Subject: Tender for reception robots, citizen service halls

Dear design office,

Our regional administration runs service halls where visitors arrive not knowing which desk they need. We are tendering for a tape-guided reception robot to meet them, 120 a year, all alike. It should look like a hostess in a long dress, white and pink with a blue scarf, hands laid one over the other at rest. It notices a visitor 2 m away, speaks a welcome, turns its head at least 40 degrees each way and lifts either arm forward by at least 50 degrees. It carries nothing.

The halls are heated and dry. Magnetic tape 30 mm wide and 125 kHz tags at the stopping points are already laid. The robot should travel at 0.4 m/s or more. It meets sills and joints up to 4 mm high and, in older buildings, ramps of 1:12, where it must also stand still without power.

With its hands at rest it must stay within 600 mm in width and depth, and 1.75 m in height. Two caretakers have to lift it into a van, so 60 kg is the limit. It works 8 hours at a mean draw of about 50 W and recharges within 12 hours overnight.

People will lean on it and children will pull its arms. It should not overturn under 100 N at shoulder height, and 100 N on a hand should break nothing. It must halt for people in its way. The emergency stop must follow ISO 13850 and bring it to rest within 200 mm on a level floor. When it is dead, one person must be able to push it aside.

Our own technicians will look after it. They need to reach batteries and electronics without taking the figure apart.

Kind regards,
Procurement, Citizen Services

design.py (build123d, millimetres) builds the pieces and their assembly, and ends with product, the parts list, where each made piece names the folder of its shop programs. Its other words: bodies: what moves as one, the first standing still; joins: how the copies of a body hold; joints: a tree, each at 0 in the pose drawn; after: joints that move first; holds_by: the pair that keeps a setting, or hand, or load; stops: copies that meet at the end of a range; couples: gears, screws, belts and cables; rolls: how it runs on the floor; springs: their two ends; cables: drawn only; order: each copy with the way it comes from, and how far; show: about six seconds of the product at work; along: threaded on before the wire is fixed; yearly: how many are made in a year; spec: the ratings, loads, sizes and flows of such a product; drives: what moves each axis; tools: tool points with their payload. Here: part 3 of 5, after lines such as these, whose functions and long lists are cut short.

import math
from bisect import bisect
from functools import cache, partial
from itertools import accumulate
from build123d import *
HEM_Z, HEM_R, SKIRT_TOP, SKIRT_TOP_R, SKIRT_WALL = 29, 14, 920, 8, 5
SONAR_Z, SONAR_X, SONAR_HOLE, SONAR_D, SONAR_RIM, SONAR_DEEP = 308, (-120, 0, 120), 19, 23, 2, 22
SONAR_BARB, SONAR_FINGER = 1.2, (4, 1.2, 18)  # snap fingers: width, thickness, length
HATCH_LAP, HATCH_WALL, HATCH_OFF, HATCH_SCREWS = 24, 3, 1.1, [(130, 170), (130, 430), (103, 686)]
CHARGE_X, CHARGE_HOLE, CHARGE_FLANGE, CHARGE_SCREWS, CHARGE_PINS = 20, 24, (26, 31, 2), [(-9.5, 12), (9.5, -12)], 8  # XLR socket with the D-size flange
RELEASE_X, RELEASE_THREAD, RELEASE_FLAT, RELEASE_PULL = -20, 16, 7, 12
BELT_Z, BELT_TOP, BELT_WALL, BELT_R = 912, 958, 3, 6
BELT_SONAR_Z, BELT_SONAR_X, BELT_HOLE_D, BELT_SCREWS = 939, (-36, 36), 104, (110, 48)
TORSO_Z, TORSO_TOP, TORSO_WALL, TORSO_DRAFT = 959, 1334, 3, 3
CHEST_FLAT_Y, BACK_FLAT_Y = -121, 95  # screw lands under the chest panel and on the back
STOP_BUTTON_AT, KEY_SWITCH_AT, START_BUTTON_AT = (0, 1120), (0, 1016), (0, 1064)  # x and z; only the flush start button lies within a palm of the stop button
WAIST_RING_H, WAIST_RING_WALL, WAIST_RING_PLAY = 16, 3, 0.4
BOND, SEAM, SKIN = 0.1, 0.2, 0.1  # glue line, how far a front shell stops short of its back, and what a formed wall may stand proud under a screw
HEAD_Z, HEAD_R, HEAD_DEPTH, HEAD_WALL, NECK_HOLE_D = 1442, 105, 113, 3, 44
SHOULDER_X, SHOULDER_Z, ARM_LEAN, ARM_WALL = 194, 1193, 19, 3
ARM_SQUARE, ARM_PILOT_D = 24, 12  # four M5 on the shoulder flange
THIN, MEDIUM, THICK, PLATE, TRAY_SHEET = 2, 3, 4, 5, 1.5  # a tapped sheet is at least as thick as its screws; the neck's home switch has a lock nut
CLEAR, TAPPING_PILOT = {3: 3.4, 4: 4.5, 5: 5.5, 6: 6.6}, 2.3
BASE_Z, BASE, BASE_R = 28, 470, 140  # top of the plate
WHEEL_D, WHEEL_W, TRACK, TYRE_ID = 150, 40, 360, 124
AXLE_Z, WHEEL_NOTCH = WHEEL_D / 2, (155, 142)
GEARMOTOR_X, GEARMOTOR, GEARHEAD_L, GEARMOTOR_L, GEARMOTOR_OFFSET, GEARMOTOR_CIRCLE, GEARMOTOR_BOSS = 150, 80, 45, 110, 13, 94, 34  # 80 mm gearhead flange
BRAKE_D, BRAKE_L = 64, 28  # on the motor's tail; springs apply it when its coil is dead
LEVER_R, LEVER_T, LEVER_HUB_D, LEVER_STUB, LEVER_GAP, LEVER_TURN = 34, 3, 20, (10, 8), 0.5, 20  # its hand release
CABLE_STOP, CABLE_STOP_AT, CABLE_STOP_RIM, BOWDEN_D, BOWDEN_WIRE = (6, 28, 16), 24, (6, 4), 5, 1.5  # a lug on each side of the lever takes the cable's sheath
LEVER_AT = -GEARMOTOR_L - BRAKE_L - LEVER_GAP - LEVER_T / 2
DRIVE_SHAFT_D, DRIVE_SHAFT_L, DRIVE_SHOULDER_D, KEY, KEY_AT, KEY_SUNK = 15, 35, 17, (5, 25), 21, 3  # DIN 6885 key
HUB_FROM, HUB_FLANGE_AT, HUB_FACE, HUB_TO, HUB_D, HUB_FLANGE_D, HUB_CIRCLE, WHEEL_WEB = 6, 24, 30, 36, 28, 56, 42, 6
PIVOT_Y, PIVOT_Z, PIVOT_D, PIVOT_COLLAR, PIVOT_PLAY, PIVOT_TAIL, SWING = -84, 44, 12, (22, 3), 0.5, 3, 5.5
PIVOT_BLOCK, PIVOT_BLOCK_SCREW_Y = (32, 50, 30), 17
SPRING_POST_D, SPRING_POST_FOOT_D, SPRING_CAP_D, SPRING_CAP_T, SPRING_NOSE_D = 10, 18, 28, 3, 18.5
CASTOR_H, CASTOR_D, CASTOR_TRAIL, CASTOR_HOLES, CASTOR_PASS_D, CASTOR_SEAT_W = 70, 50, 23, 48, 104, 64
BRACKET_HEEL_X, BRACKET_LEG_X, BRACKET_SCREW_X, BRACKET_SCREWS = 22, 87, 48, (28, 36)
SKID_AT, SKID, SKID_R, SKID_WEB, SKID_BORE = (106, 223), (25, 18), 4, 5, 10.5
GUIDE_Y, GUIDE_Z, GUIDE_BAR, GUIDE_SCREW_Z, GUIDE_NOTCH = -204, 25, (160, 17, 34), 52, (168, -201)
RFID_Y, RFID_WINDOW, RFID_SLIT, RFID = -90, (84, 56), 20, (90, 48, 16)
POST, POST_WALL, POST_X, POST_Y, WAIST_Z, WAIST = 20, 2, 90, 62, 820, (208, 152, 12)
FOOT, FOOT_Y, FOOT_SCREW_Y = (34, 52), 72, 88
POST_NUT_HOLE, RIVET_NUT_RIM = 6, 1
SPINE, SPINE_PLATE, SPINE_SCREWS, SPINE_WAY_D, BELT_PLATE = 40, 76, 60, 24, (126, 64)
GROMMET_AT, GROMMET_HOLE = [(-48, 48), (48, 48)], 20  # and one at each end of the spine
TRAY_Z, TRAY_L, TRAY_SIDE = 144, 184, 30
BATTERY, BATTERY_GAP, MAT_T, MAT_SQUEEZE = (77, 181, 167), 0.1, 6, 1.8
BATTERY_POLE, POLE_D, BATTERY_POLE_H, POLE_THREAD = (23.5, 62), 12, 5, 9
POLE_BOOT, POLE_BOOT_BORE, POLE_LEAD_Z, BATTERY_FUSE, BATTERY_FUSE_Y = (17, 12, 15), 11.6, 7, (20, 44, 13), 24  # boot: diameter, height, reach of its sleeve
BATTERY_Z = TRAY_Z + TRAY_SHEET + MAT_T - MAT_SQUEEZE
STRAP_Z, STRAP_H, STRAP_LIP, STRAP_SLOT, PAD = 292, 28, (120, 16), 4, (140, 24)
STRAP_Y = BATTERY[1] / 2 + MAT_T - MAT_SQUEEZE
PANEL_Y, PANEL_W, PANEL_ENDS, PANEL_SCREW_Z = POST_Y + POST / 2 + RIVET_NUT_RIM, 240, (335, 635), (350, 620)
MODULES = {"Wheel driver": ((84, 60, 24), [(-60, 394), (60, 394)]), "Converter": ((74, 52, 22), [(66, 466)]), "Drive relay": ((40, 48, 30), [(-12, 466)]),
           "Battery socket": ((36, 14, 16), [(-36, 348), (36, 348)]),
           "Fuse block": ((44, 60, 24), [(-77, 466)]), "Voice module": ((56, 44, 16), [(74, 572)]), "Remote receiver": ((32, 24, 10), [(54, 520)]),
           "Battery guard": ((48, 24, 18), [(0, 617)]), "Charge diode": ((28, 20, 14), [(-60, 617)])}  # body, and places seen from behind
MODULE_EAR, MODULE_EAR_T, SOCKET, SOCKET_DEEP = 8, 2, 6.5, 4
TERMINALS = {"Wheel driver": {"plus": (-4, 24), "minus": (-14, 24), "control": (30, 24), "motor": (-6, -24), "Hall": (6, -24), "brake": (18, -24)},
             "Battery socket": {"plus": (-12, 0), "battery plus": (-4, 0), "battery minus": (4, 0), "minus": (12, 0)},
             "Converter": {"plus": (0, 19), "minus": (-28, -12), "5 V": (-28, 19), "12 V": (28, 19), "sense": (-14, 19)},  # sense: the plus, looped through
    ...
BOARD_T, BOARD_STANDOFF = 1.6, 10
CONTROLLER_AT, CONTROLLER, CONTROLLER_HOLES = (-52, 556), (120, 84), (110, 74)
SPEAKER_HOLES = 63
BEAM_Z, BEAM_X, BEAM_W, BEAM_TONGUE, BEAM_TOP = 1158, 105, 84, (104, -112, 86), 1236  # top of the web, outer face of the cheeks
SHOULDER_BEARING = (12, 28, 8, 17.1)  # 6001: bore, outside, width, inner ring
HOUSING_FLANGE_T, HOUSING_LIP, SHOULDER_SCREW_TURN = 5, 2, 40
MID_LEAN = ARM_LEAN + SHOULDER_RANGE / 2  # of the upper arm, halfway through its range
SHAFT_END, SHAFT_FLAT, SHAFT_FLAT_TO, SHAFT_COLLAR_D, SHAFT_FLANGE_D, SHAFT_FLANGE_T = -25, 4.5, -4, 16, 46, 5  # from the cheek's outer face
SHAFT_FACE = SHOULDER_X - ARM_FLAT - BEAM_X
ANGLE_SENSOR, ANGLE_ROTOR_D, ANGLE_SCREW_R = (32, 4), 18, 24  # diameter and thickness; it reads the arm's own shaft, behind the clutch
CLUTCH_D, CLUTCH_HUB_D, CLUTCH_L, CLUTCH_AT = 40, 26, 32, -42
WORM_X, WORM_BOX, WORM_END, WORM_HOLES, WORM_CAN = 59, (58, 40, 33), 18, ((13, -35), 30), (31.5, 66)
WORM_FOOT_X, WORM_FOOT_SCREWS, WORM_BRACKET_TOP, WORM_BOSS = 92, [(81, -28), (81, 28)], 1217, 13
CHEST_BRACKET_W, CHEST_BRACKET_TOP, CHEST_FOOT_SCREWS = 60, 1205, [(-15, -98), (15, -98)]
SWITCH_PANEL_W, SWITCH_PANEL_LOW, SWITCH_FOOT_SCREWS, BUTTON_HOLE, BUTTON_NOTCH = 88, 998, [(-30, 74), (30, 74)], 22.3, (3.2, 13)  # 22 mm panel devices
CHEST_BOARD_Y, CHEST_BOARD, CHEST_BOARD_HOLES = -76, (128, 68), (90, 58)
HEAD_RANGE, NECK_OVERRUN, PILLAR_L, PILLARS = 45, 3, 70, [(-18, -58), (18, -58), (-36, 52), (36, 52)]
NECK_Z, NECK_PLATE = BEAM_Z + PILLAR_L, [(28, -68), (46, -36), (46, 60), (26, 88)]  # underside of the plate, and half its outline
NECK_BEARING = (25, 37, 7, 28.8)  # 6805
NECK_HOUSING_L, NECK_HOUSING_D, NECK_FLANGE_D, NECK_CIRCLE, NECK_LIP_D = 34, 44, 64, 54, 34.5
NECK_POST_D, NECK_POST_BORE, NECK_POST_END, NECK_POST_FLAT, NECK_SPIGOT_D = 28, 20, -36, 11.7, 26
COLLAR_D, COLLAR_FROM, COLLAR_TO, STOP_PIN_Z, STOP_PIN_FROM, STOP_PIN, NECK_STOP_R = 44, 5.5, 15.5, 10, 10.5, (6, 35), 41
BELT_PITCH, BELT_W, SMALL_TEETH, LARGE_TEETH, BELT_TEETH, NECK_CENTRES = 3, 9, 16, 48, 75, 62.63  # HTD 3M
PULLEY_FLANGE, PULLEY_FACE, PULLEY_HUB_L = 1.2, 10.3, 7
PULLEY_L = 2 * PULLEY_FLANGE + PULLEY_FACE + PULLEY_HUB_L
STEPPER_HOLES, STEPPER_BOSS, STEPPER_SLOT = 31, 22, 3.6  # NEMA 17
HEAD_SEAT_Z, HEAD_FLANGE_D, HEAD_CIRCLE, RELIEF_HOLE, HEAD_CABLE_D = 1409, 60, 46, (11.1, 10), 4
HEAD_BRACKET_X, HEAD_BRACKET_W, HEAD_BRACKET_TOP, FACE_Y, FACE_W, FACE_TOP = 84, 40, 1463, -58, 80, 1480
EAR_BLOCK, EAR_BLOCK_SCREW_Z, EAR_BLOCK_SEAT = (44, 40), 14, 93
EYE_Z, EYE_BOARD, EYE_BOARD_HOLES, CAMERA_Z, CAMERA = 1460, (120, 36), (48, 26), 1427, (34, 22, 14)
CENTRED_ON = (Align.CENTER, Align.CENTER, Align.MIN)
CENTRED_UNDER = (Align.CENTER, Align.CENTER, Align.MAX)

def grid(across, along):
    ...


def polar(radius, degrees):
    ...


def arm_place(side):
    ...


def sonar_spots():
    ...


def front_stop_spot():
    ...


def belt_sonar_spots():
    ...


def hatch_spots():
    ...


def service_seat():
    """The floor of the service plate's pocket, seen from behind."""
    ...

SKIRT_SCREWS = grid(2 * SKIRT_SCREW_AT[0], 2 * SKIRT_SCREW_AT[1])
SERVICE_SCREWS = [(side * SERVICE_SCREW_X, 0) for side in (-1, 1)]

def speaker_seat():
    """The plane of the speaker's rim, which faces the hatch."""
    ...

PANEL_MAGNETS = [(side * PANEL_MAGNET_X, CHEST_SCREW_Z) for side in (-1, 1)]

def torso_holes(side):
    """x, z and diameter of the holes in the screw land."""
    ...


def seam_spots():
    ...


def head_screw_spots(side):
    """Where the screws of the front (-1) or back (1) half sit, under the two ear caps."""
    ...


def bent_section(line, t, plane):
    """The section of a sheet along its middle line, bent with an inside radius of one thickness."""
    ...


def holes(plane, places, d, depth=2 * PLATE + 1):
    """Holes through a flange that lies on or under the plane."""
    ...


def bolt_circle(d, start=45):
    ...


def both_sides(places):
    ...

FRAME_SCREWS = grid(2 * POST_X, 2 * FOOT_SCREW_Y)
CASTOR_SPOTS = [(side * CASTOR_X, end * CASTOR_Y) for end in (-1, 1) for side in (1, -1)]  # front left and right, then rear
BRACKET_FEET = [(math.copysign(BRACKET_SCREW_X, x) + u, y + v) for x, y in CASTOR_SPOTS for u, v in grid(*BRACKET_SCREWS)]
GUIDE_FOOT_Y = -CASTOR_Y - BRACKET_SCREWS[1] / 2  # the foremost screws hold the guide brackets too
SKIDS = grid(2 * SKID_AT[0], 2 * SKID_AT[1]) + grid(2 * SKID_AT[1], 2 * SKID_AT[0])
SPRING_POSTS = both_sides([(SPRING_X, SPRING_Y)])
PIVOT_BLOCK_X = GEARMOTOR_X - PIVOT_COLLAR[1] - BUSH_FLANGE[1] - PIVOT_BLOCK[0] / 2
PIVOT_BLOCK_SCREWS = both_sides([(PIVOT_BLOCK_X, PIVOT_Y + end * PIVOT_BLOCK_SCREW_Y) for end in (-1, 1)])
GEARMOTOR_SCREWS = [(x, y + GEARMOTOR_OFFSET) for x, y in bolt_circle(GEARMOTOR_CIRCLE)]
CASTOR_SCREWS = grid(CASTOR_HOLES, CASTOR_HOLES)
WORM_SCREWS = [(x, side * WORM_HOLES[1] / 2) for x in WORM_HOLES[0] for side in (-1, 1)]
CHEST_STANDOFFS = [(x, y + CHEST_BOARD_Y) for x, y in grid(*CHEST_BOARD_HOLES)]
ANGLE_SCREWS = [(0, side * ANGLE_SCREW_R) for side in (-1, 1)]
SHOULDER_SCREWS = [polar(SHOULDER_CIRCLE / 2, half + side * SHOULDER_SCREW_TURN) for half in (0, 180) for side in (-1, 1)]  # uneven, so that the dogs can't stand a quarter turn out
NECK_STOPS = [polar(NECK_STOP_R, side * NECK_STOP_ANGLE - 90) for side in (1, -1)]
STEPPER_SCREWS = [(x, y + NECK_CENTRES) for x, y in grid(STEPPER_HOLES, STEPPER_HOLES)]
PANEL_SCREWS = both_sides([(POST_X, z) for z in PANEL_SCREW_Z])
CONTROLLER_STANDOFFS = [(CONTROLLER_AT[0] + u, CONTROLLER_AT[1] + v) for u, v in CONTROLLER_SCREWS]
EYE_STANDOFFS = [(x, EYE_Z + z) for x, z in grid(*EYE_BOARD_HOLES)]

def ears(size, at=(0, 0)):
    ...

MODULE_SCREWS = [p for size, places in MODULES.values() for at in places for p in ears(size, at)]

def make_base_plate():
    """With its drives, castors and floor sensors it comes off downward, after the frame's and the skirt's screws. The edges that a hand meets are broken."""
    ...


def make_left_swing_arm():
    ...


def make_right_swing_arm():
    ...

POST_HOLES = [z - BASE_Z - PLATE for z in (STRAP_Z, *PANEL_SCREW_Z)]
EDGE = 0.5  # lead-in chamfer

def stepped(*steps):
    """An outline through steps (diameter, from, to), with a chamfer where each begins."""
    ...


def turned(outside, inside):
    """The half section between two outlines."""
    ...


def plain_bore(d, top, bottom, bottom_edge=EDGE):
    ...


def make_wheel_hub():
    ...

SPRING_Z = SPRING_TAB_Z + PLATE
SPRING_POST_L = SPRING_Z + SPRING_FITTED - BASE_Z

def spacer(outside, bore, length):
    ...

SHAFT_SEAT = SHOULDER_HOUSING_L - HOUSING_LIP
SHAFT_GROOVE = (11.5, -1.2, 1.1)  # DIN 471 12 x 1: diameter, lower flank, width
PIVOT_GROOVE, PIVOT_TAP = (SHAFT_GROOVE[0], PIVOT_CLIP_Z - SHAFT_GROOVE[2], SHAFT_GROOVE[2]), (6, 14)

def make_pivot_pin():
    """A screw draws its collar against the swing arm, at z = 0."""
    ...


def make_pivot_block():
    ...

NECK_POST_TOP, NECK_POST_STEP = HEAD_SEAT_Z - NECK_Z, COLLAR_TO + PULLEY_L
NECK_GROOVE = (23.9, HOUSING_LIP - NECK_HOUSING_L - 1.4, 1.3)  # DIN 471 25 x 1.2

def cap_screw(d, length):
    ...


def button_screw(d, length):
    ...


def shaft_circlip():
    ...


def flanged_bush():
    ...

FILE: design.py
def gearmotor():
    with BuildPart() as case:
        with BuildSketch():
            with Locations((0, GEARMOTOR_OFFSET)):
                RectangleRounded(GEARMOTOR, GEARMOTOR, 6)
        extrude(amount=-GEARHEAD_L - 10)
        with Locations((0, GEARMOTOR_OFFSET, 0)):
            Cylinder(GEARMOTOR / 2 - 1, GEARMOTOR_L, align=CENTRED_UNDER)
        fillet(case.faces().sort_by(Axis.Z)[0].edges(), 5)
        with Locations((0, GEARMOTOR_OFFSET, -GEARMOTOR_L)):
            Cylinder(BRAKE_D / 2, BRAKE_L, align=CENTRED_UNDER)
        fillet(case.faces().sort_by(Axis.Z)[0].edges(), 3)
        holes(Plane.XY.offset(-GEARMOTOR_L - BRAKE_L), [(0, GEARMOTOR_OFFSET)], LEVER_STUB[0] + 0.2, 2 * LEVER_STUB[1])
        with Locations((0, GEARMOTOR_OFFSET + LEVER_R, LEVER_AT)):  # cable stops
            with Locations((0, CABLE_STOP_RIM[0], -CABLE_STOP_RIM[1])), GridLocations(2 * CABLE_STOP_AT + CABLE_STOP[0], 0, 2, 1):
                Box(*CABLE_STOP, align=(Align.CENTER, Align.MAX, Align.MIN))
            Cylinder(BOWDEN_D / 2 + 0.1, BRAKE_D, rotation=(0, 90, 0), mode=Mode.SUBTRACT)
        Cylinder(GEARMOTOR_BOSS / 2, 3, align=CENTRED_ON)
        Cylinder(DRIVE_SHOULDER_D / 2 + 0.05, 60, mode=Mode.SUBTRACT)
        holes(Plane.XY, GEARMOTOR_SCREWS, 5, 24)
    return case.part


def brake_lever():
    """Turned either way, its cam lifts the brake's armature; the brake's springs bring it back."""
    with BuildPart() as lever:
        with BuildSketch():
            Circle(LEVER_HUB_D / 2)
            SlotCenterPoint((0, LEVER_R / 2), (0, LEVER_R), LEVER_HUB_D / 2)
        extrude(amount=LEVER_T / 2, both=True)
        Cylinder(LEVER_STUB[0] / 2, LEVER_T / 2 + LEVER_GAP + LEVER_STUB[1], align=CENTRED_ON)
    return lever.part


KEY_SEAT = Plane((DRIVE_SHAFT_D / 2 - KEY_SUNK, 0, KEY_AT), x_dir=(0, 0, 1), z_dir=(1, 0, 0))


def gearmotor_shaft():
    with BuildPart() as shaft:
        revolve(turned(stepped((DRIVE_SHAFT_D - 0.02, DRIVE_SHAFT_L, HUB_FROM), (DRIVE_SHOULDER_D, HUB_FROM, -28)), [(2.5, DRIVE_SHAFT_L), (2.5, DRIVE_SHAFT_L - 12), (0, DRIVE_SHAFT_L - 12), (0, -28)]), Axis.Z)
        with BuildSketch(KEY_SEAT):
            SlotOverall(KEY[1], KEY[0])
        extrude(amount=KEY[0], mode=Mode.SUBTRACT)
    return shaft.part


def drive_key():
    with BuildPart() as key:
        with BuildSketch():
            SlotOverall(KEY[1], KEY[0])
        extrude(amount=KEY[0])
        chamfer(key.edges().filter_by(Plane.XY), 0.3)
    return key.part


WHEEL_MID = TRACK / 2 - GEARMOTOR_X


def wheel_centre():
    a, b, r = WHEEL_MID + WHEEL_W / 2 - 1, WHEEL_MID - WHEEL_W / 2 + 1, TYRE_ID / 2
    with BuildPart() as wheel:
        revolve(turned([(r, a), (r, b), (r - 4, b), (r - 6, HUB_FACE)], [(r - 4, a), (r - 6, HUB_FACE + WHEEL_WEB), *plain_bore(HUB_D, HUB_FACE + WHEEL_WEB, HUB_FACE)]), Axis.Z)
        holes(Plane.XY.offset(HUB_FACE), bolt_circle(HUB_CIRCLE), CLEAR[5], 20)
        holes(Plane.XY.offset(HUB_FACE), [polar(42, 60 * k) for k in range(6)], 20, 20)
    return wheel.part


def tyre():
    with BuildPart() as part:
        with Locations((0, 0, WHEEL_MID)):
            Cylinder(WHEEL_D / 2, WHEEL_W)
        fillet(part.edges().filter_by(GeomType.CIRCLE), 8)
        Cylinder(TYRE_ID / 2, 4 * WHEEL_W, mode=Mode.SUBTRACT)
    return part.part


CASTOR_AXLE = Location((-CASTOR_TRAIL, 0, CASTOR_D / 2 - CASTOR_H), (90, 0, 0))


def castor_plate():
    with BuildPart() as plate:
        with BuildSketch():
            RectangleRounded(60, 60, 5)
        extrude(amount=-2)
        holes(Plane.XY, CASTOR_SCREWS, 6.2)
        revolve(turned([(14.4, -2), (18.4, -5.6), (4, -5.6), (4, -12.2), (5.8, -12.2), (3.6, -14)], [(0, -2), (0, -14)]), Axis.Z)  # upper race and king pin
    return plate.part


def castor_fork():
    with BuildPart() as fork:
        extrude(bent_section([(-13.5, -60), (-13.5, -11), (13.5, -11), (13.5, -60)], 2, Plane.YZ), amount=40, both=True)
        with BuildSketch(Plane.XZ) as side:
            Polygon((20, -10), (-20, -10), (-31, -43), (-28, -53), (-17, -52), (20, -18), align=None)
        extrude(amount=20, both=True, mode=Mode.INTERSECT)
        with Locations((0, 0, -10)):  # lower race
            Cone(20, 18.4, 4, align=CENTRED_ON)
        Cylinder(4.1, 40, mode=Mode.SUBTRACT)
        with Locations(CASTOR_AXLE):
            Cylinder(3, 37)
    return fork.part


def castor_wheel():
    with BuildPart() as wheel:
        with Locations(CASTOR_AXLE):
            Cylinder(CASTOR_D / 2, 20)
        fillet(wheel.edges().filter_by(GeomType.CIRCLE), 3.2)
        with Locations(CASTOR_AXLE):
            Cylinder(7.4, 24.6)
            Cylinder(3.1, 50, mode=Mode.SUBTRACT)
    return wheel.part


def battery():
    with BuildPart() as case:
        with BuildSketch():
            RectangleRounded(*BATTERY[:2], 3)
        extrude(amount=BATTERY[2])
        fillet(case.faces().sort_by(Axis.Z)[-1].edges(), 2.5)
        with Locations(*both_sides([BATTERY_POLE])), Locations((0, 0, BATTERY[2])):  # M5 terminals
            Cylinder(POLE_D / 2, BATTERY_POLE_H, align=CENTRED_ON)
        holes(Plane.XY.offset(BATTERY[2] + BATTERY_POLE_H), both_sides([BATTERY_POLE]), 5, 2 * POLE_THREAD)
    return case.part


def pole_boot():
    """It is stretched over the pole, and covers bolt and ring terminal; the lead leaves by its sleeve, along y."""
    d, high, reach = POLE_BOOT
    with BuildPart() as boot:
        Cylinder(d / 2, high, align=CENTRED_ON)
        fillet(boot.edges().group_by(Axis.Z)[-1], 2)
        with Locations(Plane.XZ * Pos(0, POLE_LEAD_Z)):
            Cylinder(3, reach, align=CENTRED_UNDER)
            Cylinder(2, reach, align=CENTRED_UNDER, mode=Mode.SUBTRACT)
        Cylinder(POLE_BOOT_BORE / 2, high - 2, align=CENTRED_ON, mode=Mode.SUBTRACT)
    return boot.part


def battery_fuse():
    """An in-line holder with its cap shut; a lead enters each end."""
    with BuildPart() as holder:
        Box(*BATTERY_FUSE, align=CENTRED_ON)
        fillet(holder.edges().filter_by(Axis.Z), 4)
        chamfer(holder.faces().sort_by(Axis.Z)[-1].edges(), 1)
        for end in (-1, 1):
            holes(Plane.XZ.offset(end * BATTERY_FUSE[1] / 2), [(0, POLE_LEAD_Z)], 4, 2 * SOCKET_DEEP)
    return holder.part


CASES = {name: size for name, (size, spots) in MODULES.items()} | {"RFID reader": RFID, "Camera": CAMERA}


def module(name):
    """A cased unit with a screw ear at each end, and a socket for each lead."""
    size = CASES[name]
    with BuildPart() as case:
        with BuildSketch():
            RectangleRounded(size[0] + 2 * MODULE_EAR, min(size[1] - 4, 24), 2)
        extrude(amount=MODULE_EAR_T)
        with BuildSketch():
            RectangleRounded(*size[:2], 2)
        extrude(amount=size[2])
        chamfer(case.faces().sort_by(Axis.Z)[-1].edges(), 1)
        holes(Plane.XY, ears(size), CLEAR[3])
        with Locations(*[(u, v, size[2]) for u, v in TERMINALS[name].values()]):
            Box(SOCKET, SOCKET, 2 * SOCKET_DEEP, mode=Mode.SUBTRACT)
    return case.part


def wheel_driver():
    size, case = CASES["Wheel driver"], module("Wheel driver")
    with BuildPart() as driver:
        add(case)
        with Locations((0, 0, size[2])), GridLocations(7, 0, 10, 1):  # cooling fins
            Box(4, size[1] - 24, 12, mode=Mode.SUBTRACT)
    return driver.part


def camera():
    case = module("Camera")
    with BuildPart() as part:
        add(case)
        Cylinder(6, CAMERA[2] + 14, align=CENTRED_ON)
    return part.part


def guide_bar():
    with BuildPart() as bar:
        Box(*GUIDE_BAR, align=(Align.CENTER, Align.MAX, Align.MIN))
        holes(Plane.XZ, both_sides([(BRACKET_SCREW_X, GUIDE_SCREW_Z - GUIDE_Z)]), CLEAR[3], 40)
    return bar.part


def sonar(wall):
    """It snaps in from outside. Two sprung fingers, drawn as they sit, pull it against the wall by their ramps, and let go when it is prised out."""
    hole, r, (wide, thick, long) = SONAR_HOLE / 2, SONAR_HOLE / 2 - 0.15, SONAR_FINGER
    with BuildPart() as head:
        revolve(turned([(8, SONAR_RIM), (SONAR_D / 2 - 1, SONAR_RIM), (SONAR_D / 2, 0.8), (SONAR_D / 2, 0), (r, 0), (r, 1 - SONAR_DEEP), (r - 1, -SONAR_DEEP)],
                       [(7.5, SONAR_RIM - 0.5), (0, SONAR_RIM - 0.5), (0, -SONAR_DEEP)]), Axis.Z)
        with Locations((0, 0, -1)), PolarLocations(r - 2 * thick, 2, start_angle=90):
            Box(3 * thick, wide + 2, long, align=(Align.MIN, Align.CENTER, Align.MAX), mode=Mode.SUBTRACT)
        back = math.sqrt(hole ** 2 - wide ** 2 / 4) - 0.05
        with BuildSketch(Plane.YZ):
            Polygon((back, -2), (back, -wall), (back + SONAR_BARB, -wall - 1.6), (back - 0.3, -wall - 6), (back - 0.3, -long - 1.5), (back - 0.3 - thick, -long - 1.5), (back - 0.3 - thick, -2), align=None)
            mirror(about=Plane.YZ)
        extrude(amount=wide / 2, both=True)
    return head.part


LIMIT_SWITCH_L, SENSE_GAP = 20, 1


def limit_switch():
    """It senses toward +z."""
    with BuildPart() as part:
        Cylinder(4, LIMIT_SWITCH_L, align=CENTRED_UNDER)
    return part.part


def angle_sensor():
    """A hollow-shaft potentiometer, with a screw ear on each side."""
    with BuildPart() as case:
        with BuildSketch():
            SlotCenterToCenter(2 * ANGLE_SCREW_R, 8, rotation=90)
        extrude(amount=MODULE_EAR_T)
        Cylinder(ANGLE_SENSOR[0] / 2, ANGLE_SENSOR[1], align=CENTRED_ON)
        holes(Plane.XY, [(0, 0)], ANGLE_ROTOR_D + 0.2)
        holes(Plane.XY, ANGLE_SCREWS, CLEAR[3])
    return case.part


def angle_rotor():
    """Its D hole is a push fit on the shoulder shaft, whose flat lies on x."""
    with BuildPart() as rotor:
        with BuildSketch():
            Circle(ANGLE_ROTOR_D / 2)
            with BuildSketch(mode=Mode.SUBTRACT):
                Circle(SHOULDER_BEARING[0] / 2)
                split(bisect_by=Plane.YZ.offset(SHAFT_FLAT), keep=Keep.BOTTOM)
        extrude(amount=ANGLE_SENSOR[1])
    return rotor.part

def worm_motor():
    with BuildPart() as motor:
        with BuildSketch():
            with Locations((WORM_END - WORM_BOX[0] / 2, 0)):
                RectangleRounded(*WORM_BOX[:2], 3)
        extrude(amount=-WORM_BOX[2])
        with Locations(Plane.YZ.offset(WORM_END - WORM_BOX[0]) * Pos(0, -WORM_BOX[2] / 2)):  # motor can and encoder
            Cylinder(WORM_CAN[0] / 2, WORM_CAN[1], align=CENTRED_UNDER)
        Cylinder(WORM_BOSS / 2, 1, align=CENTRED_ON)
        Cylinder(4.05, 60, mode=Mode.SUBTRACT)
        holes(Plane.XY, WORM_SCREWS, 4, 12)
    return motor.part


def d_shaft(d, inside, out, flat, flat_length):
    with BuildPart() as shaft:
        with Locations((0, 0, -inside)):
            Cylinder(d / 2, inside + out, align=CENTRED_ON)
        with Locations((flat, 0, out)):
            Box(d, 2 * d, flat_length, align=(Align.MIN, Align.CENTER, Align.MAX), mode=Mode.SUBTRACT)
    return shaft.part


CLUTCH_SCREWS, CLUTCH_SCREW_L = ((6, 3), (CLUTCH_L - 7, SHAFT_FLAT)), 10  # height, and the flat that each bears on


def slip_clutch():
    """From the motor: a hub, an Oldham disc and the friction clutch."""
    with BuildPart() as clutch:
        r, hub = CLUTCH_D / 2, CLUTCH_HUB_D / 2
        revolve(turned([(r - 1, CLUTCH_L), (r, CLUTCH_L - 1), (r, 17), (r - 1, 16), (hub - 1, 16), (hub - 1, 12), (hub, 12), (hub, 0)],
                       [(6 + EDGE, CLUTCH_L), (6, CLUTCH_L - EDGE), (6, 16), (0, 16), (0, 12), (4, 12), (4, EDGE), (4 + EDGE, 0)]), Axis.Z)
        with Locations(*[Plane.YZ * Pos(0, z) for z, flat in CLUTCH_SCREWS]):
            Cylinder(5 / 2, CLUTCH_D, align=CENTRED_ON, mode=Mode.SUBTRACT)
    return clutch.part


SMALL_R, LARGE_R = (teeth * BELT_PITCH / (2 * math.pi) for teeth in (SMALL_TEETH, LARGE_TEETH))
BELT_SLANT = math.asin((SMALL_R - LARGE_R) / NECK_CENTRES)
BELT_RUN, BELT_LAND = NECK_CENTRES * math.cos(BELT_SLANT), 0.38


def belt_point(s, h):
    """s along the pitch line and h outside it; the small pulley is at the origin and the large one on +x."""
    a, wrap = BELT_SLANT, LARGE_R * (math.pi - 2 * BELT_SLANT)
    if s < BELT_RUN:
        return (SMALL_R + h) * math.sin(a) + s * math.cos(a), (SMALL_R + h) * math.cos(a) - s * math.sin(a)
    if (s := s - BELT_RUN) < wrap:
        x, y = polar(LARGE_R + h, 90 - math.degrees(a + s / LARGE_R))
        return NECK_CENTRES + x, y
    if (s := s - wrap) < BELT_RUN:
        return NECK_CENTRES + (LARGE_R + h) * math.sin(a) - s * math.cos(a), -(LARGE_R + h) * math.cos(a) - s * math.sin(a)
    return polar(SMALL_R + h, math.degrees(a - (s - BELT_RUN) / SMALL_R) - 90)


def neck_belt():
    tooth, back = ((-0.85, 0), (-0.45, 1.1), (0.45, 1.1), (0.85, 0)), 0.8
    marks = [belt_point(s, back) for s in accumulate((0, BELT_RUN, LARGE_R * (math.pi - 2 * BELT_SLANT), BELT_RUN))]
    with BuildPart() as belt:
        with BuildSketch():
            with BuildLine():
                Line(*marks[:2])
                ThreePointArc(marks[1], (NECK_CENTRES + LARGE_R + back, 0), marks[2])
                Line(*marks[2:])
                ThreePointArc(marks[3], (-SMALL_R - back, 0), marks[0])
            make_face()
            Polygon(*[belt_point((k + 0.5) * BELT_PITCH + u, -BELT_LAND - depth) for k in range(BELT_TEETH) for u, depth in tooth][::-1], align=None, mode=Mode.SUBTRACT)
        extrude(amount=BELT_W / 2, both=True)
    return belt.part


def pulley(teeth, bore, hub_d, screw, hub_below, groove_at):
    r, low = teeth * BELT_PITCH / (2 * math.pi) - BELT_LAND, PULLEY_HUB_L * hub_below
    with BuildPart() as part:
        with BuildSketch(Plane.XY.offset(low + PULLEY_FLANGE)):
            Circle(r)
            with PolarLocations(r, teeth, start_angle=groove_at):
                Rectangle(2 * 1.28, 1.9, mode=Mode.SUBTRACT)
        extrude(amount=PULLEY_FACE)
        with Locations((0, 0, low), (0, 0, low + PULLEY_FLANGE + PULLEY_FACE)):
            Cylinder(r + 1.8, PULLEY_FLANGE, align=CENTRED_ON)
        hub = 0 if hub_below else PULLEY_L - PULLEY_HUB_L
        with Locations((0, 0, hub)):
            Cylinder(hub_d / 2, PULLEY_HUB_L, align=CENTRED_ON)
        revolve(turned(plain_bore(bore, PULLEY_L, 0), [(0, PULLEY_L), (0, 0)]), Axis.Z, mode=Mode.SUBTRACT)
        with Locations(Plane.YZ * Pos(0, hub + PULLEY_HUB_L / 2)):
            Cylinder(screw / 2, hub_d, align=CENTRED_ON, mode=Mode.SUBTRACT)
    return part.part


def small_pulley():
    return pulley(SMALL_TEETH, 5, 12, 3, True, math.degrees(BELT_PITCH / 2 / SMALL_R - BELT_SLANT))


def large_pulley():
    return pulley(LARGE_TEETH, NECK_BEARING[0], 40, 5, False, -math.degrees(BELT_SLANT + (BELT_PITCH / 2 - BELT_RUN) / LARGE_R))


# ---------------------------------------------------------------- panel switches, stepper and speaker

BARREL_D, NUT_SEAT, WIRE_ENTRY = 22, 2, 8  # M22 barrel, with its nut as sold; a wire enters this far from the back of a contact block
KEY_BEZEL, KEY_FACE_D, KEY_TALL, KEY_DEEP, KEY_BARREL_L, KEY_GROOVE = (30, 9), 19, 42, 45, 16, (21, -13)
STOP_COLLAR, STOP_HEAD, STOP_RISE, STOP_TRAVEL, STOP_STEM_D, STOP_DEEP, STOP_BARREL_L = (29.5, 11), (40, 19), 39, 5, 18, 47, 13
BLOCK, BLOCK_SCREWS = (10, 40), 30  # contact block


def key_switch():
    with BuildPart() as body:
        Cylinder(KEY_BEZEL[0] / 2, KEY_BEZEL[1], align=CENTRED_ON)
        chamfer(body.edges().group_by(Axis.Z)[-1], 1.5)
        r, (groove, z) = BARREL_D / 2, KEY_GROOVE
        revolve(turned([(r, 0), (r, z + 0.6), (groove / 2, z + 0.6), (groove / 2, z - 0.6), (r, z - 0.6), (r, 1.5 - KEY_BARREL_L), (r - 0.8, -KEY_BARREL_L)], [(8, 0), (8, -KEY_BARREL_L)]), Axis.Z)
        with Locations((0, 11.5, 0)):  # lug in the hole's notch
            Box(3, 2.4, 1.6, align=CENTRED_UNDER)
        with Locations((0, 0, 2)):
            Cylinder(KEY_FACE_D / 2 + 0.15, KEY_BEZEL[1], align=CENTRED_ON, mode=Mode.SUBTRACT)
    return body.part


def key_lock():
    with BuildPart() as lock:
        with Locations((0, 0, 2)):
            Cylinder(KEY_FACE_D / 2, KEY_BEZEL[1] - 0.5, align=CENTRED_ON)
        chamfer(lock.edges().group_by(Axis.Z)[-1], 0.6)
        with BuildSketch(Plane.YZ.rotated((0, 0, 45))):  # the key, switched on
            with Locations((0, KEY_BEZEL[1])):
                Rectangle(8, KEY_TALL / 2, align=(Align.CENTER, Align.MIN))
            with Locations((0, KEY_TALL - 10)):
                RectangleRounded(24, 20, 7)
            with Locations((0, KEY_TALL - 5)):
                Circle(2.5, mode=Mode.SUBTRACT)
        extrude(amount=1, both=True)
    return lock.part


def ring_nut(d, high):
    with BuildPart() as ring, Locations((0, 0, -NUT_SEAT)):
        Cylinder(d / 2, high, align=CENTRED_UNDER)
        Cylinder(BARREL_D / 2, high, align=CENTRED_UNDER, mode=Mode.SUBTRACT)
        with PolarLocations(d / 2, 12):
            Cylinder(1.2, high, align=CENTRED_UNDER, mode=Mode.SUBTRACT)
    return ring.part


def contact_block(top, back, barrel_l, groove=None):
    """A carrier on the barrel's end, and one block with two screw terminals."""
    with BuildPart() as block:
        with Locations((0, 0, top)):
            Box(30, 30, barrel_l + 5 + top, align=CENTRED_UNDER)
            fillet(block.edges().filter_by(Axis.Z), 2)
            Box(*BLOCK, back + top, align=CENTRED_UNDER)
        if groove:  # a bead snaps into the barrel's groove
            r, bead, z = BARREL_D / 2 + 0.05, groove[0] / 2 + 0.1, groove[1]
            revolve(turned([(r, top), (bead, z), (bead, z - 0.5), (r, z - 0.5), (r, -barrel_l)], [(0, top), (0, -barrel_l)]), Axis.Z, mode=Mode.SUBTRACT)
        with Locations((0, 0, WIRE_ENTRY - back)), GridLocations(0, BLOCK[1], 1, 2):
            Box(5, 2 * SOCKET_DEEP, 4, mode=Mode.SUBTRACT)
        with Locations((0, 0, -back)), GridLocations(0, BLOCK_SCREWS, 1, 2):
            Cylinder(3.2, 4, mode=Mode.SUBTRACT)
    return block.part


def stop_button():
    with BuildPart() as body:
        Cylinder(STOP_COLLAR[0] / 2, STOP_COLLAR[1], align=CENTRED_ON)
        fillet(body.edges().group_by(Axis.Z)[-1], 1.2)
        Cylinder(BARREL_D / 2, STOP_BARREL_L, align=CENTRED_UNDER)
        with Locations((0, 0, STOP_COLLAR[1])):  # the head's stem slides here
            Cylinder(STOP_STEM_D / 2 + 0.15, STOP_TRAVEL + 1, align=CENTRED_UNDER, mode=Mode.SUBTRACT)
    return body.part


def stop_head():
    with BuildPart() as head:
        with Locations((0, 0, STOP_RISE)):
            Cylinder(STOP_HEAD[0] / 2, STOP_HEAD[1], align=CENTRED_UNDER)
            fillet(head.edges().group_by(Axis.Z)[-1], 9)
            fillet(head.edges().group_by(Axis.Z)[0], 1.5)
            Cylinder(STOP_STEM_D / 2, STOP_RISE - STOP_COLLAR[1] + 0.8, align=CENTRED_UNDER)
    return head.part


START_BARREL, START_HEAD, START_BUTTON_D, START_TRAVEL, START_DEEP, START_TAB = (16, 15), (18, 2), 12, 2.5, 26, (4, 7)  # M16 barrel and its length; tabs: pitch, length


def start_switch():
    with BuildPart() as body:
        Cylinder(START_HEAD[0] / 2, START_HEAD[1], align=CENTRED_ON)
        chamfer(body.edges().sort_by(Axis.Z)[-1], 0.8)
        Cylinder(START_BARREL[0] / 2, START_BARREL[1], align=CENTRED_UNDER)
        Cylinder(START_BARREL[0] / 2 - 1, START_DEEP, align=CENTRED_UNDER)
        with Locations((0, 0, -START_DEEP)), GridLocations(START_TAB[0], 0, 3, 1):
            Box(0.5, 2.8, START_TAB[1], align=CENTRED_UNDER)
        with Locations((0, 0, START_HEAD[1])):  # the button slides here
            Cylinder(START_BUTTON_D / 2 + 0.1, 2 * START_TRAVEL + 0.1, align=CENTRED_UNDER, mode=Mode.SUBTRACT)
    return body.part


def start_nut():
    with BuildPart() as ring:
        with BuildSketch(Plane.XY.offset(-NUT_SEAT)):
            RegularPolygon(START_HEAD[0] / 2, 6, major_radius=False)
            Circle(START_BARREL[0] / 2 + 0.04, mode=Mode.SUBTRACT)
        extrude(amount=-3)
    return ring.part


def start_button():
    with BuildPart() as button:
        with Locations((0, 0, START_HEAD[1] - START_TRAVEL)):
            Cylinder(START_BUTTON_D / 2, START_TRAVEL + 0.3, align=CENTRED_ON)
        fillet(button.edges().sort_by(Axis.Z)[-1], 0.25)
    return button.part


STEPPER_SIZE, STEPPER_L, STEPPER_CAPS, STEPPER_SHAFT, STEPPER_LEADS = 42.3, 40, (8, 9), (5, 24, 15), (-34.6, 12)  # NEMA 17; shaft with the length of its flat; height and length of the leads


def stepper_slice(top, length):
    with BuildPart() as block:
        with Locations((0, 0, top)):
            Box(STEPPER_SIZE, STEPPER_SIZE, length, align=CENTRED_UNDER)
        chamfer(block.edges().filter_by(Axis.Z), 4.5)
    return block.part


def stepper_caps():
    front, rear = stepper_slice(0, STEPPER_CAPS[0]), stepper_slice(STEPPER_CAPS[1] - STEPPER_L, STEPPER_CAPS[1])
    with BuildPart() as caps:
        add([front, rear])
        Cylinder(STEPPER_BOSS / 2, 2, align=CENTRED_ON)
        holes(Plane.XY, [(0, 0)], STEPPER_SHAFT[0] + 0.2, 2 * STEPPER_CAPS[0] - 2)
        holes(Plane.XY, grid(STEPPER_HOLES, STEPPER_HOLES), 3, 9)
        with Locations((0, -STEPPER_SIZE / 2, STEPPER_LEADS[0])):
            Box(6.3, 4, 2.7, mode=Mode.SUBTRACT)
    return caps.part


def stepper_shaft():
    d, length, flat = STEPPER_SHAFT
    with BuildPart() as shaft:
        with Locations((0, 0, length)):
            Cylinder(d / 2, length + STEPPER_CAPS[0] - 1.2, align=CENTRED_UNDER)
        chamfer(shaft.edges().group_by(Axis.Z)[-1], 0.3)
        with Locations((0, d / 2 - 0.5, length)):
            Box(d, d, flat, align=(Align.CENTER, Align.MIN, Align.MAX), mode=Mode.SUBTRACT)
    return shaft.part


def stepper_tails():
    with BuildPart() as leads:
        with Locations(Plane.XZ.offset(STEPPER_SIZE / 2 - 2) * Pos(0, STEPPER_LEADS[0])), GridLocations(1.3, 0, 4, 1):
            Cylinder(0.6, STEPPER_LEADS[1] + 2, align=CENTRED_ON)
    return leads.part


SPEAKER_D, SPEAKER_BOWL, SPEAKER_SHEET, SPEAKER_PAPER, MAGNET, POLE_PLATE, SPEAKER_TAGS = 78, (70, 56, 20), 0.8, 0.4, (50, 22, 8), 3, (6, 33)  # bowl: rim, floor, depth; tags: pitch, reach
SPEAKER_TAG_DEEP = SPEAKER_BOWL[2] + 1.25


def speaker_frame():
    rim, floor, deep = SPEAKER_BOWL[0] / 2, SPEAKER_BOWL[1] / 2, SPEAKER_BOWL[2]
    with BuildPart() as bowl:
        revolve(turned([(rim + 0.9, SPEAKER_SHEET), (rim + 0.9, 0), (floor, -deep), (0, -deep)], [(rim, SPEAKER_SHEET), (floor - 0.9, SPEAKER_SHEET - deep), (0, SPEAKER_SHEET - deep)]), Axis.Z)
        with Locations((0, 0, -deep / 2)), PolarLocations((rim + floor) / 2, 4):  # windows behind the cone
            Box(12, 30, deep / 2, mode=Mode.SUBTRACT)
        with BuildSketch():
            RectangleRounded(SPEAKER_D, SPEAKER_D, 8)
            Circle(rim, mode=Mode.SUBTRACT)
        extrude(amount=SPEAKER_SHEET)
        holes(Plane.XY, grid(SPEAKER_HOLES, SPEAKER_HOLES), 4, 4)
        with Locations((0, 0, -deep), (0, 0, -deep - POLE_PLATE - MAGNET[2])):
            Cylinder(MAGNET[0] / 2 - 1, POLE_PLATE, align=CENTRED_UNDER)
        with Locations((0, 0, -deep)):
            Cylinder(MAGNET[1] / 2 - 2, 2 * POLE_PLATE + MAGNET[2], align=CENTRED_UNDER)
    return bowl.part


def speaker_magnet():
    with BuildPart() as magnet, Locations((0, 0, -SPEAKER_BOWL[2] - POLE_PLATE)):
        Cylinder(MAGNET[0] / 2, MAGNET[2], align=CENTRED_UNDER)
        Cylinder(MAGNET[1] / 2, MAGNET[2], align=CENTRED_UNDER, mode=Mode.SUBTRACT)
    return magnet.part


def speaker_cone():
    rim, coil, low, roll, paper = SPEAKER_BOWL[0] / 2, 9.6, 2.5 - SPEAKER_BOWL[2], 6, SPEAKER_PAPER
    with BuildPart() as cone:
        with BuildSketch(Plane.XZ):  # edge, roll, cone and dust cap
            with BuildLine():
                for z in (SPEAKER_SHEET, SPEAKER_SHEET + paper):
                    Line((rim + 3, z), (rim - 0.5, z))
                    ThreePointArc((rim - 0.5, z), (rim - 0.5 - roll / 2, z + 2), (rim - 0.5 - roll, z))
                    Line((rim - 0.5 - roll, z), (coil, low + z))
                    ThreePointArc((coil, low + z), (coil / 2, low + z + 2.5), (0, low + z + 3.3))
                for r, z in ((rim + 3, SPEAKER_SHEET), (0, low + SPEAKER_SHEET + 3.3)):
                    Line((r, z), (r, z + paper))
            make_face()
        revolve(axis=Axis.Z)
    return cone.part


def speaker_terminals():
    root = MAGNET[0] / 2 - 0.9
    with BuildPart() as tags, Locations((0, -root, -SPEAKER_BOWL[2])):
        Box(10, 2.8, 1, align=(Align.CENTER, Align.MAX, Align.MAX))
        with Locations((0, 0, -1)), GridLocations(SPEAKER_TAGS[0], 0, 2, 1):
            Box(2.4, SPEAKER_TAGS[1] - root, 0.5, align=(Align.CENTER, Align.MAX, Align.MAX))
    return tags.part


# ---------------------------------------------------------------- where each copy stands

def on(seat, places, level=0.0):
    """Places on a seat, each with its z along the seat's."""
    return [seat * Pos(*p, level) for p in places]


def under(seat, places, level=0.0):
    return [at * FLIP for at in on(seat, places, level)]


def frame(origin, x_dir, z_dir):
    return Plane(origin, x_dir, z_dir).location


def radial(seat, z, tip, length):
    """A set screw on the seat's x, with its tip at that radius."""
    return seat * frame((tip + length, 0, z), (0, 1, 0), (1, 0, 0))


FLIP, HERE, SIDES = Rot(180, 0, 0), Location(), (1, -1)
TURNS = (HERE, Rot(0, 0, 180))
DECK, BEAM, NECK, HEAD_SEAT = Pos(0, 0, BASE_Z), Pos(0, 0, BEAM_Z), Pos(0, 0, NECK_Z), Pos(0, 0, HEAD_SEAT_Z)
DRIVES = [turn * frame((GEARMOTOR_X, 0, AXLE_Z), (0, 1, 0), (1, 0, 0)) for turn in TURNS]
HUBS = [at * Rot(0, 0, 90) for at in DRIVES]
LEVERS = [at * Pos(0, GEARMOTOR_OFFSET, LEVER_AT) for at in DRIVES]
PIVOTS = [seat * Pos(side * PIVOT_Y, PIVOT_Z - AXLE_Z) for seat, side in zip(DRIVES, SIDES)]
PIVOT_BLOCKS = on(DECK, both_sides([(PIVOT_BLOCK_X, PIVOT_Y)]))
CASTORS = [Pos(x, y, CASTOR_H) * Rot(0, 0, -90) for x, y in CASTOR_SPOTS]
PANEL_SEAT = frame((0, PANEL_Y + MEDIUM, 0), (-1, 0, 0), (0, 1, 0))
ARM_UP = Vector(0, 0, 1).rotate(Axis.X, -ARM_LEAN)
HOUSINGS = [frame((side * BEAM_X, 0, SHOULDER_Z), Vector(0, 0, 1).rotate(Axis.X, -MID_LEAN), (side, 0, 0)) for side in SIDES]
SHAFTS = [frame((side * BEAM_X, 0, SHOULDER_Z), ARM_UP, (side, 0, 0)) for side in SIDES]
CLUTCHES = [at * Pos(0, 0, CLUTCH_AT) for at in SHAFTS]
ANGLE_SENSORS = [at * Pos(0, 0, -PLATE) * FLIP for at in HOUSINGS]
WORMS = [frame((side * WORM_X, 0, SHOULDER_Z), (0, 1, 0), (side, 0, 0)) for side in SIDES]
BUTTONS = [frame((x, BACK_FLAT_Y - TORSO_WALL, z), (-1, 0, 0), (0, 1, 0)) for x, z in (STOP_BUTTON_AT, KEY_SWITCH_AT, START_BUTTON_AT)]
BELT_MID = COLLAR_TO + PULLEY_FLANGE + PULLEY_FACE / 2
STEPPER = NECK * Pos(0, NECK_CENTRES) * Rot(0, 0, 90)
SMALL_PULLEY = STEPPER * Pos(0, 0, COLLAR_TO - PULLEY_HUB_L) * Rot(0, 0, 90)
FACE = frame((0, FACE_Y, 0), (1, 0, 0), (0, -1, 0))
EARS = [Pos(0, 0, HEAD_Z) * turn for turn in TURNS]
SHOULDER_RINGS = [at * Pos(0, 0, z) for at in SHAFTS for z in (0, SHAFT_SEAT - SHOULDER_BEARING[2])]
NECK_RINGS = [NECK * Pos(0, 0, z) for z in (-NECK_BEARING[2], HOUSING_LIP - NECK_HOUSING_L)]
POSTS = [DECK * Pos(x, y, PLATE) * TURNS[y < 0] for x, y in grid(2 * POST_X, 2 * POST_Y)]
POLE_TOP = BATTERY_Z + BATTERY[2] + BATTERY_POLE_H
BATTERIES = on(HERE, both_sides([((BATTERY[0] + BATTERY_GAP) / 2, 0)]), BATTERY_Z)
POLES = [Pos(at.position.X + x, y, POLE_TOP) * TURNS[x > 0] for at in BATTERIES for x, y in both_sides([BATTERY_POLE])]  # plus and minus of each; a lead leaves along y
HOME_Z = STOP_PIN_Z - STOP_PIN[0] / 2 - SENSE_GAP
SPEAKER_PARTS = ("Speaker frame", "Speaker magnet", "Speaker cone", "Speaker terminals")
STEPPER_PARTS = ("Neck stepper", "Neck stepper stator", "Neck stepper shaft", "Neck stepper leads")

@cache
def places():
    hatch, service, speaker = [p.location for p in hatch_spots()], service_seat().location, speaker_seat().location
    charge, release = on(service, [(CHARGE_X, 0), (RELEASE_X, 0)], RIVET_NUT_RIM + MEDIUM)
    stops = [BUTTONS[0], front_stop_spot().location]  # back and front
    at = {
        "Base plate": [DECK],
        "Left swing arm": DRIVES[:1], "Right swing arm": DRIVES[1:],
        "Gearmotor": DRIVES, "Gearmotor shaft": HUBS, "Drive key": [at * KEY_SEAT.location for at in HUBS], "Wheel hub": HUBS, "Wheel centre": HUBS, "Tyre": HUBS,
        "Brake lever": LEVERS,
        "Gearmotor screw, thread lock": [p for seat in DRIVES for p in on(seat, GEARMOTOR_SCREWS, PLATE)],
        "Hub washer": [seat * Pos(0, 0, HUB_TO) for seat in HUBS],
        "Hub screw, thread lock": [seat * Pos(0, 0, HUB_TO + 1.5) for seat in HUBS],
        "Wheel screw, thread lock": [p for seat in HUBS for p in on(seat, bolt_circle(HUB_CIRCLE), HUB_FACE + WHEEL_WEB)],
        "Pivot pin": PIVOTS,
        "Pivot washer": [at * Pos(0, 0, PLATE) for at in PIVOTS],
        "Pivot screw, thread lock": [at * Pos(0, 0, PLATE + 1.6) for at in PIVOTS],
        "Pivot circlip": [at * Pos(0, 0, PIVOT_GROOVE[1] + 0.1) for at in PIVOTS],
        "Pivot block": PIVOT_BLOCKS,
        "Pivot bush": [at * frame((side * PIVOT_BLOCK[0] / 2, 0, PIVOT_Z - BASE_Z), (0, 1, 0), (side, 0, 0)) for at in PIVOT_BLOCKS for side in SIDES],
        "Pivot block screw, thread lock": on(DECK, PIVOT_BLOCK_SCREWS, PIVOT_BLOCK[2]),
        "Spring post": on(DECK, SPRING_POSTS),
        "Spring post screw, thread lock": under(DECK, SPRING_POSTS, -PLATE),
        "Wheel spring": on(HERE, SPRING_POSTS, SPRING_Z),
        "Spring cap": on(DECK, SPRING_POSTS, SPRING_POST_L),
        "Spring cap screw, thread lock": on(DECK, SPRING_POSTS, SPRING_POST_L + SPRING_CAP_T),
        "Castor bracket": [DECK * Pos(0, y) * TURNS[x < 0] for x, y in CASTOR_SPOTS],
        "Castor bracket screw, thread lock": on(DECK, [(x, y) for x, y in BRACKET_FEET if y > GUIDE_FOOT_Y], PLATE),
        "Castor plate": CASTORS, "Castor fork": CASTORS, "Castor wheel": CASTORS,
        "Castor screw, thread lock": [p for seat in CASTORS for p in under(seat, CASTOR_SCREWS, -2)],
        "Anti-tip skid": under(DECK, SKIDS, -PLATE),
        "Skid screw, thread lock": under(DECK, SKIDS, -PLATE - SKID_WEB),
        "Guide bracket": on(DECK, both_sides([(BRACKET_SCREW_X, 0)]), PLATE),
        "Guide bracket screw, thread lock": on(DECK, [(x, y) for x, y in BRACKET_FEET if y == GUIDE_FOOT_Y], PLATE + MEDIUM),
        "Magnetic guide sensor": [Pos(0, GUIDE_Y, GUIDE_Z)],
        "Guide sensor screw": on(Plane.XZ.location, both_sides([(BRACKET_SCREW_X, GUIDE_SCREW_Z)]), GUIDE_BAR[1] - GUIDE_Y),
        "RFID reader": [DECK * Pos(0, RFID_Y)],
        "Reader screw": on(DECK, ears(RFID, (0, RFID_Y)), MODULE_EAR_T),
        "Foot plate": [DECK * Pos(x, y) * TURNS[y < 0] for x, y in grid(2 * POST_X, 2 * FOOT_Y)],
        "Post": POSTS,
        "Post rivet nut": [at * frame((0, POST / 2, z), (1, 0, 0), (0, 1, 0)) for at in POSTS for z in POST_HOLES[:len(POST_HOLES) if at.position.Y > 0 else 1]],
        "Battery tray": [Pos(0, 0, TRAY_Z)],
        "Waist plate": [Pos(0, 0, WAIST_Z)],
        "Spine": [Pos(0, 0, WAIST_Z + PLATE)],
        "Belt plate": [Pos(0, 0, BELT_TOP - BELT_WALL - THICK)],
        "Spine plate": [BEAM * Pos(0, 0, -2 * PLATE)],
        "Grommet": on(HERE, GROMMET_AT, WAIST_Z + PLATE) + under(HERE, [(0, 0)], WAIST_Z) + [BEAM],
        "Frame screw, thread lock": under(DECK, FRAME_SCREWS, -PLATE),
        "Battery mat": [Pos(0, 0, TRAY_Z + TRAY_SHEET)],
        "Battery": BATTERIES,
        "Battery fuse": [at * Pos(0, BATTERY_FUSE_Y, BATTERY[2]) for at in BATTERIES],
        "Pole bolt": POLES,
        "Pole boot": [at * Pos(0, 0, -BATTERY_POLE_H) for at in POLES],
        "Battery strap": [turn * Pos(0, 0, STRAP_Z) for turn in TURNS],
        "Battery pad": [turn * frame((0, STRAP_Y, STRAP_Z), (1, 0, 0), (0, -1, 0)) for turn in TURNS],
        "Strap screw": [turn * p for turn in TURNS for p in on(PANEL_SEAT, both_sides([(POST_X, STRAP_Z)]), THIN - MEDIUM)],
        "Electronics panel": [PANEL_SEAT * Pos(0, 0, -MEDIUM)],
        "Panel screw": on(PANEL_SEAT, PANEL_SCREWS),
        **{name: on(PANEL_SEAT, spots) for name, (size, spots) in MODULES.items()},
        "Module screw": on(PANEL_SEAT, MODULE_SCREWS, MODULE_EAR_T),
        "Controller standoff": on(PANEL_SEAT, CONTROLLER_STANDOFFS),
        "Controller board": on(PANEL_SEAT, [CONTROLLER_AT], BOARD_STANDOFF),
        "Controller screw": on(PANEL_SEAT, CONTROLLER_STANDOFFS, BOARD_STANDOFF + BOARD_T),
        "Speaker mount": [speaker],
        **{name: on(speaker, [(0, 0)], -SPEAKER_SHEET) for name in SPEAKER_PARTS},
        "Speaker screw": under(speaker, grid(SPEAKER_HOLES, SPEAKER_HOLES), -SPEAKER_SHEET),
        **{name: [HERE] for name in ("Skirt", "Hatch", "Hatch hook", "Belt", "Waist ring", "Torso front", "Torso back", "Chest shield", "Chest panel", "Head front", "Head back", "Visor", "Scarf")},
        "Rivet nut": under(HERE, SKIRT_SCREWS, HEM_Z) + hatch + on(service, SERVICE_SCREWS),
        "Skirt screw": under(DECK, SKIRT_SCREWS, -PLATE),
        "Hatch screw": [p * Pos(0, 0, HATCH_OFF + HATCH_WALL + SKIN) for p in hatch],
        "Ultrasonic sensor": [p.location for p in sonar_spots()],
        "Belt ultrasonic sensor": [p.location for p in belt_sonar_spots()],
        "Service plate": on(service, [(0, 0)], RIVET_NUT_RIM),
        "Service plate screw": on(service, SERVICE_SCREWS, RIVET_NUT_RIM + MEDIUM),
        "Charge socket": [charge], "Charge socket flap": [charge],
        "Charge socket screw, thread lock": on(charge, CHARGE_SCREWS, CHARGE_FLANGE[2]),
        "Release guide": [release], "Release knob": [release],
        "Release nut": under(release, [(0, 0)], -MEDIUM),
        "Belt screw": on(HERE, grid(*BELT_SCREWS), BELT_TOP + WAIST_RING_WALL),
        "Flank strip": list(TURNS), "Yoke strip": list(TURNS),
        "Seam screw": [p.offset(1.5 * SKIN).location for p in seam_spots()],
        "Shoulder beam": [BEAM],
        "Beam screw": on(BEAM, grid(SPINE_SCREWS, SPINE_SCREWS)),
        "Shoulder housing": HOUSINGS,
        "Shoulder housing screw": [p for seat in HOUSINGS for p in on(seat, SHOULDER_SCREWS, HOUSING_FLANGE_T)],
        "Shoulder bearing outer ring": SHOULDER_RINGS, "Shoulder bearing inner ring": SHOULDER_RINGS,
        **{name: [seat * Pos(0, 0, SHOULDER_BEARING[2]) for seat in SHAFTS] for name in ("Shoulder spacer", "Shoulder inner spacer")},
        "Limit switch": on(NECK, [(0, -NECK_STOP_R)], HOME_Z),
        "Limit switch nut": under(NECK, [(0, -NECK_STOP_R)]),
        "Shoulder shaft": SHAFTS,
        "Shoulder circlip": [seat * Pos(0, 0, SHAFT_GROOVE[1] + 0.1) for seat in SHAFTS],
        "Angle sensor": ANGLE_SENSORS,
        "Angle sensor rotor": [seat * Pos(0, 0, -PLATE) * FLIP for seat in SHAFTS],
        "Angle sensor screw": [p for seat in ANGLE_SENSORS for p in on(seat, ANGLE_SCREWS, MODULE_EAR_T)],
        "Slip clutch": CLUTCHES,
        "Clutch set screw, thread lock": [radial(seat, z, flat, CLUTCH_SCREW_L) for seat in CLUTCHES for z, flat in CLUTCH_SCREWS],
        "Worm bracket": [turn * BEAM for turn in TURNS],
        "Worm bracket screw": on(BEAM, both_sides(WORM_FOOT_SCREWS), MEDIUM),
        "Shoulder motor": WORMS,
        "Shoulder motor shaft": [seat * Pos(0, 0, WORM_X - BEAM_X) for seat in SHAFTS],
        "Shoulder motor screw, thread lock": [p for seat in WORMS for p in on(seat, WORM_SCREWS, MEDIUM)],
        "Left arm": [arm_place(1)], "Left hand": [arm_place(1)], "Right arm": [arm_place(-1)], "Right hand": [arm_place(-1)],
        **{name: [arm_place(side) * turn for side, turn in zip(SIDES, TURNS)] for name in ("Shoulder cap", "Shoulder collar")},
        "Nut plate": [seat * Pos(0, 0, SHAFT_FACE + ARM_WALL) for seat in SHAFTS],
        "Arm screw, thread lock": [p for seat in SHAFTS for p in under(seat, grid(ARM_SQUARE, ARM_SQUARE), SHAFT_FACE - SHAFT_FLANGE_T)],
        "Chest bracket": [BEAM], "Switch panel": [BEAM],
        "Chest bracket screw": on(BEAM, CHEST_FOOT_SCREWS, THICK),
        "Switch panel screw": on(BEAM, SWITCH_FOOT_SCREWS),
        "Torso screw": [frame((x, y, z), (1, 0, 0), (0, side, 0)) for side, y in ((-1, CHEST_FLAT_Y), (1, BACK_FLAT_Y + SKIN)) for x, z, d in torso_holes(side)[:4]],
        "Panel magnet": on(Plane.XZ.location, PANEL_MAGNETS, -CHEST_FLAT_Y - TORSO_WALL),
        **{f"Emergency stop {part}": stops for part in ("button", "head", "contacts")},
        "Emergency stop nut": [seat * Pos(0, 0, NUT_SEAT - wall) for seat, wall in zip(stops, (THICK, SKIRT_WALL + SKIN))],
        **{f"Key switch {part}": BUTTONS[1:2] for part in ("body", "lock", "contacts")},
        "Start switch": BUTTONS[2:], "Start switch button": BUTTONS[2:],
        **{f"{name} nut": on(at, [(0, 0)], NUT_SEAT - THICK) for name, at in zip(("Key switch", "Start switch"), BUTTONS[1:])},
        "Chest board standoff": under(BEAM, CHEST_STANDOFFS, -PLATE),
        "Chest board": under(BEAM, [(0, CHEST_BOARD_Y)], -PLATE - BOARD_STANDOFF),
        "Chest board screw": under(BEAM, CHEST_STANDOFFS, -PLATE - BOARD_STANDOFF - BOARD_T),
        "Neck pillar": on(BEAM, PILLARS),
        "Neck plate": [NECK], "Neck post": [NECK], "Neck collar": [NECK],
        "Neck plate screw": on(NECK, PILLARS, PLATE),
        "Neck housing": [NECK * FLIP],
        "Neck housing screw": under(NECK, bolt_circle(NECK_CIRCLE), -HOUSING_FLANGE_T),
        "Neck bearing outer ring": NECK_RINGS, "Neck bearing inner ring": NECK_RINGS,
        "Neck spacer": [NECK_RINGS[1] * Pos(0, 0, NECK_BEARING[2])],
        "Neck circlip": [NECK * Pos(0, 0, NECK_GROOVE[1] + 0.1)],
        "Neck fixed pin": on(NECK, NECK_STOPS, -1),
        "Neck stop pin": on(NECK * Plane.XZ.location, [(0, STOP_PIN_Z)], STOP_PIN_FROM),
        "Neck set screw, thread lock": [radial(NECK, z, NECK_POST_FLAT, 8) for z in (STOP_PIN_Z, NECK_POST_STEP - PULLEY_HUB_L / 2)],
        "Large pulley": [NECK * Pos(0, 0, COLLAR_TO)],
        "Small pulley": [SMALL_PULLEY],
        "Pulley set screw, thread lock": [radial(SMALL_PULLEY, PULLEY_HUB_L / 2, 2, 4)],
        "Neck belt": [NECK * Pos(0, NECK_CENTRES, BELT_MID) * Rot(0, 0, -90)],
        **{name: [STEPPER] for name in STEPPER_PARTS},
        "Stepper screw, thread lock": on(NECK, STEPPER_SCREWS, PLATE),
        "Head flange": [HEAD_SEAT], "Head bracket": [HEAD_SEAT],
        "Head bracket screw": on(HEAD_SEAT, bolt_circle(HEAD_CIRCLE, 0), MEDIUM),
        "Strain relief": on(HEAD_SEAT, [(0, 0)], MEDIUM),
        "Eye board standoff": on(FACE, EYE_STANDOFFS),
        "Eye board": on(FACE, [(0, EYE_Z)], BOARD_STANDOFF),
        "Eye board screw": on(FACE, EYE_STANDOFFS, BOARD_STANDOFF + BOARD_T),
        "Camera": on(FACE, [(0, CAMERA_Z)]),
        "Camera screw": on(FACE, ears(CAMERA, (0, CAMERA_Z)), MODULE_EAR_T),
        "Ear block": EARS, "Ear cap": EARS,
        "Ear block screw": [p for seat in EARS for p in on(seat * Plane.YZ.location, [(0, -EAR_BLOCK_SCREW_Z), (0, EAR_BLOCK_SCREW_Z)], EAR_BLOCK_SEAT)],
        "Helmet screw": [p.offset(SKIN).location for side in (-1, 1) for p in head_screw_spots(side)],
    }
    return at


def placed(name, shape):
    return [at * shape for at in places()[name]]


if __name__ == "__main__":
    assembly = Compound(children=[
        *placed("Base plate", make_base_plate()),  # Base plate
        *placed("Left swing arm", make_left_swing_arm()),  # Left swing arm
        *placed("Right swing arm", make_right_swing_arm()),  # Right swing arm
        *placed("Pivot pin", make_pivot_pin()),  # Pivot pin
        *placed("Pivot washer", spacer(18, 6.4, 1.6)),  # Pivot washer
        *placed("Pivot screw, thread lock", button_screw(6, 12)),  # Pivot screw, thread lock
        *placed("Pivot circlip", shaft_circlip()),  # Pivot circlip
        *placed("Pivot block", make_pivot_block()),  # Pivot block
        *placed("Pivot bush", flanged_bush()),  # Pivot bush
        *placed("Pivot block screw, thread lock", cap_screw(5, 35)),  # Pivot block screw, thread lock
        *placed("Gearmotor", gearmotor()),  # Gearmotor
        *placed("Gearmotor shaft", gearmotor_shaft()),  # Gearmotor shaft
        *placed("Brake lever", brake_lever()),  # Brake lever
        *placed("Drive key", drive_key()),  # Drive key
        *placed("Wheel hub", make_wheel_hub()),  # Wheel hub
        *placed("Wheel centre", wheel_centre()),  # Wheel centre
        *placed("Tyre", tyre()),  # Tyre
        *placed("Gearmotor screw, thread lock", button_screw(5, 16)),  # Gearmotor screw, thread lock
        *placed("Hub washer", spacer(20, 5.3, 1.5)),  # Hub washer
        *placed("Hub screw, thread lock", button_screw(5, 12)),  # Hub screw, thread lock
        *placed("Wheel screw, thread lock", cap_screw(5, 12)),  # Wheel screw, thread lock
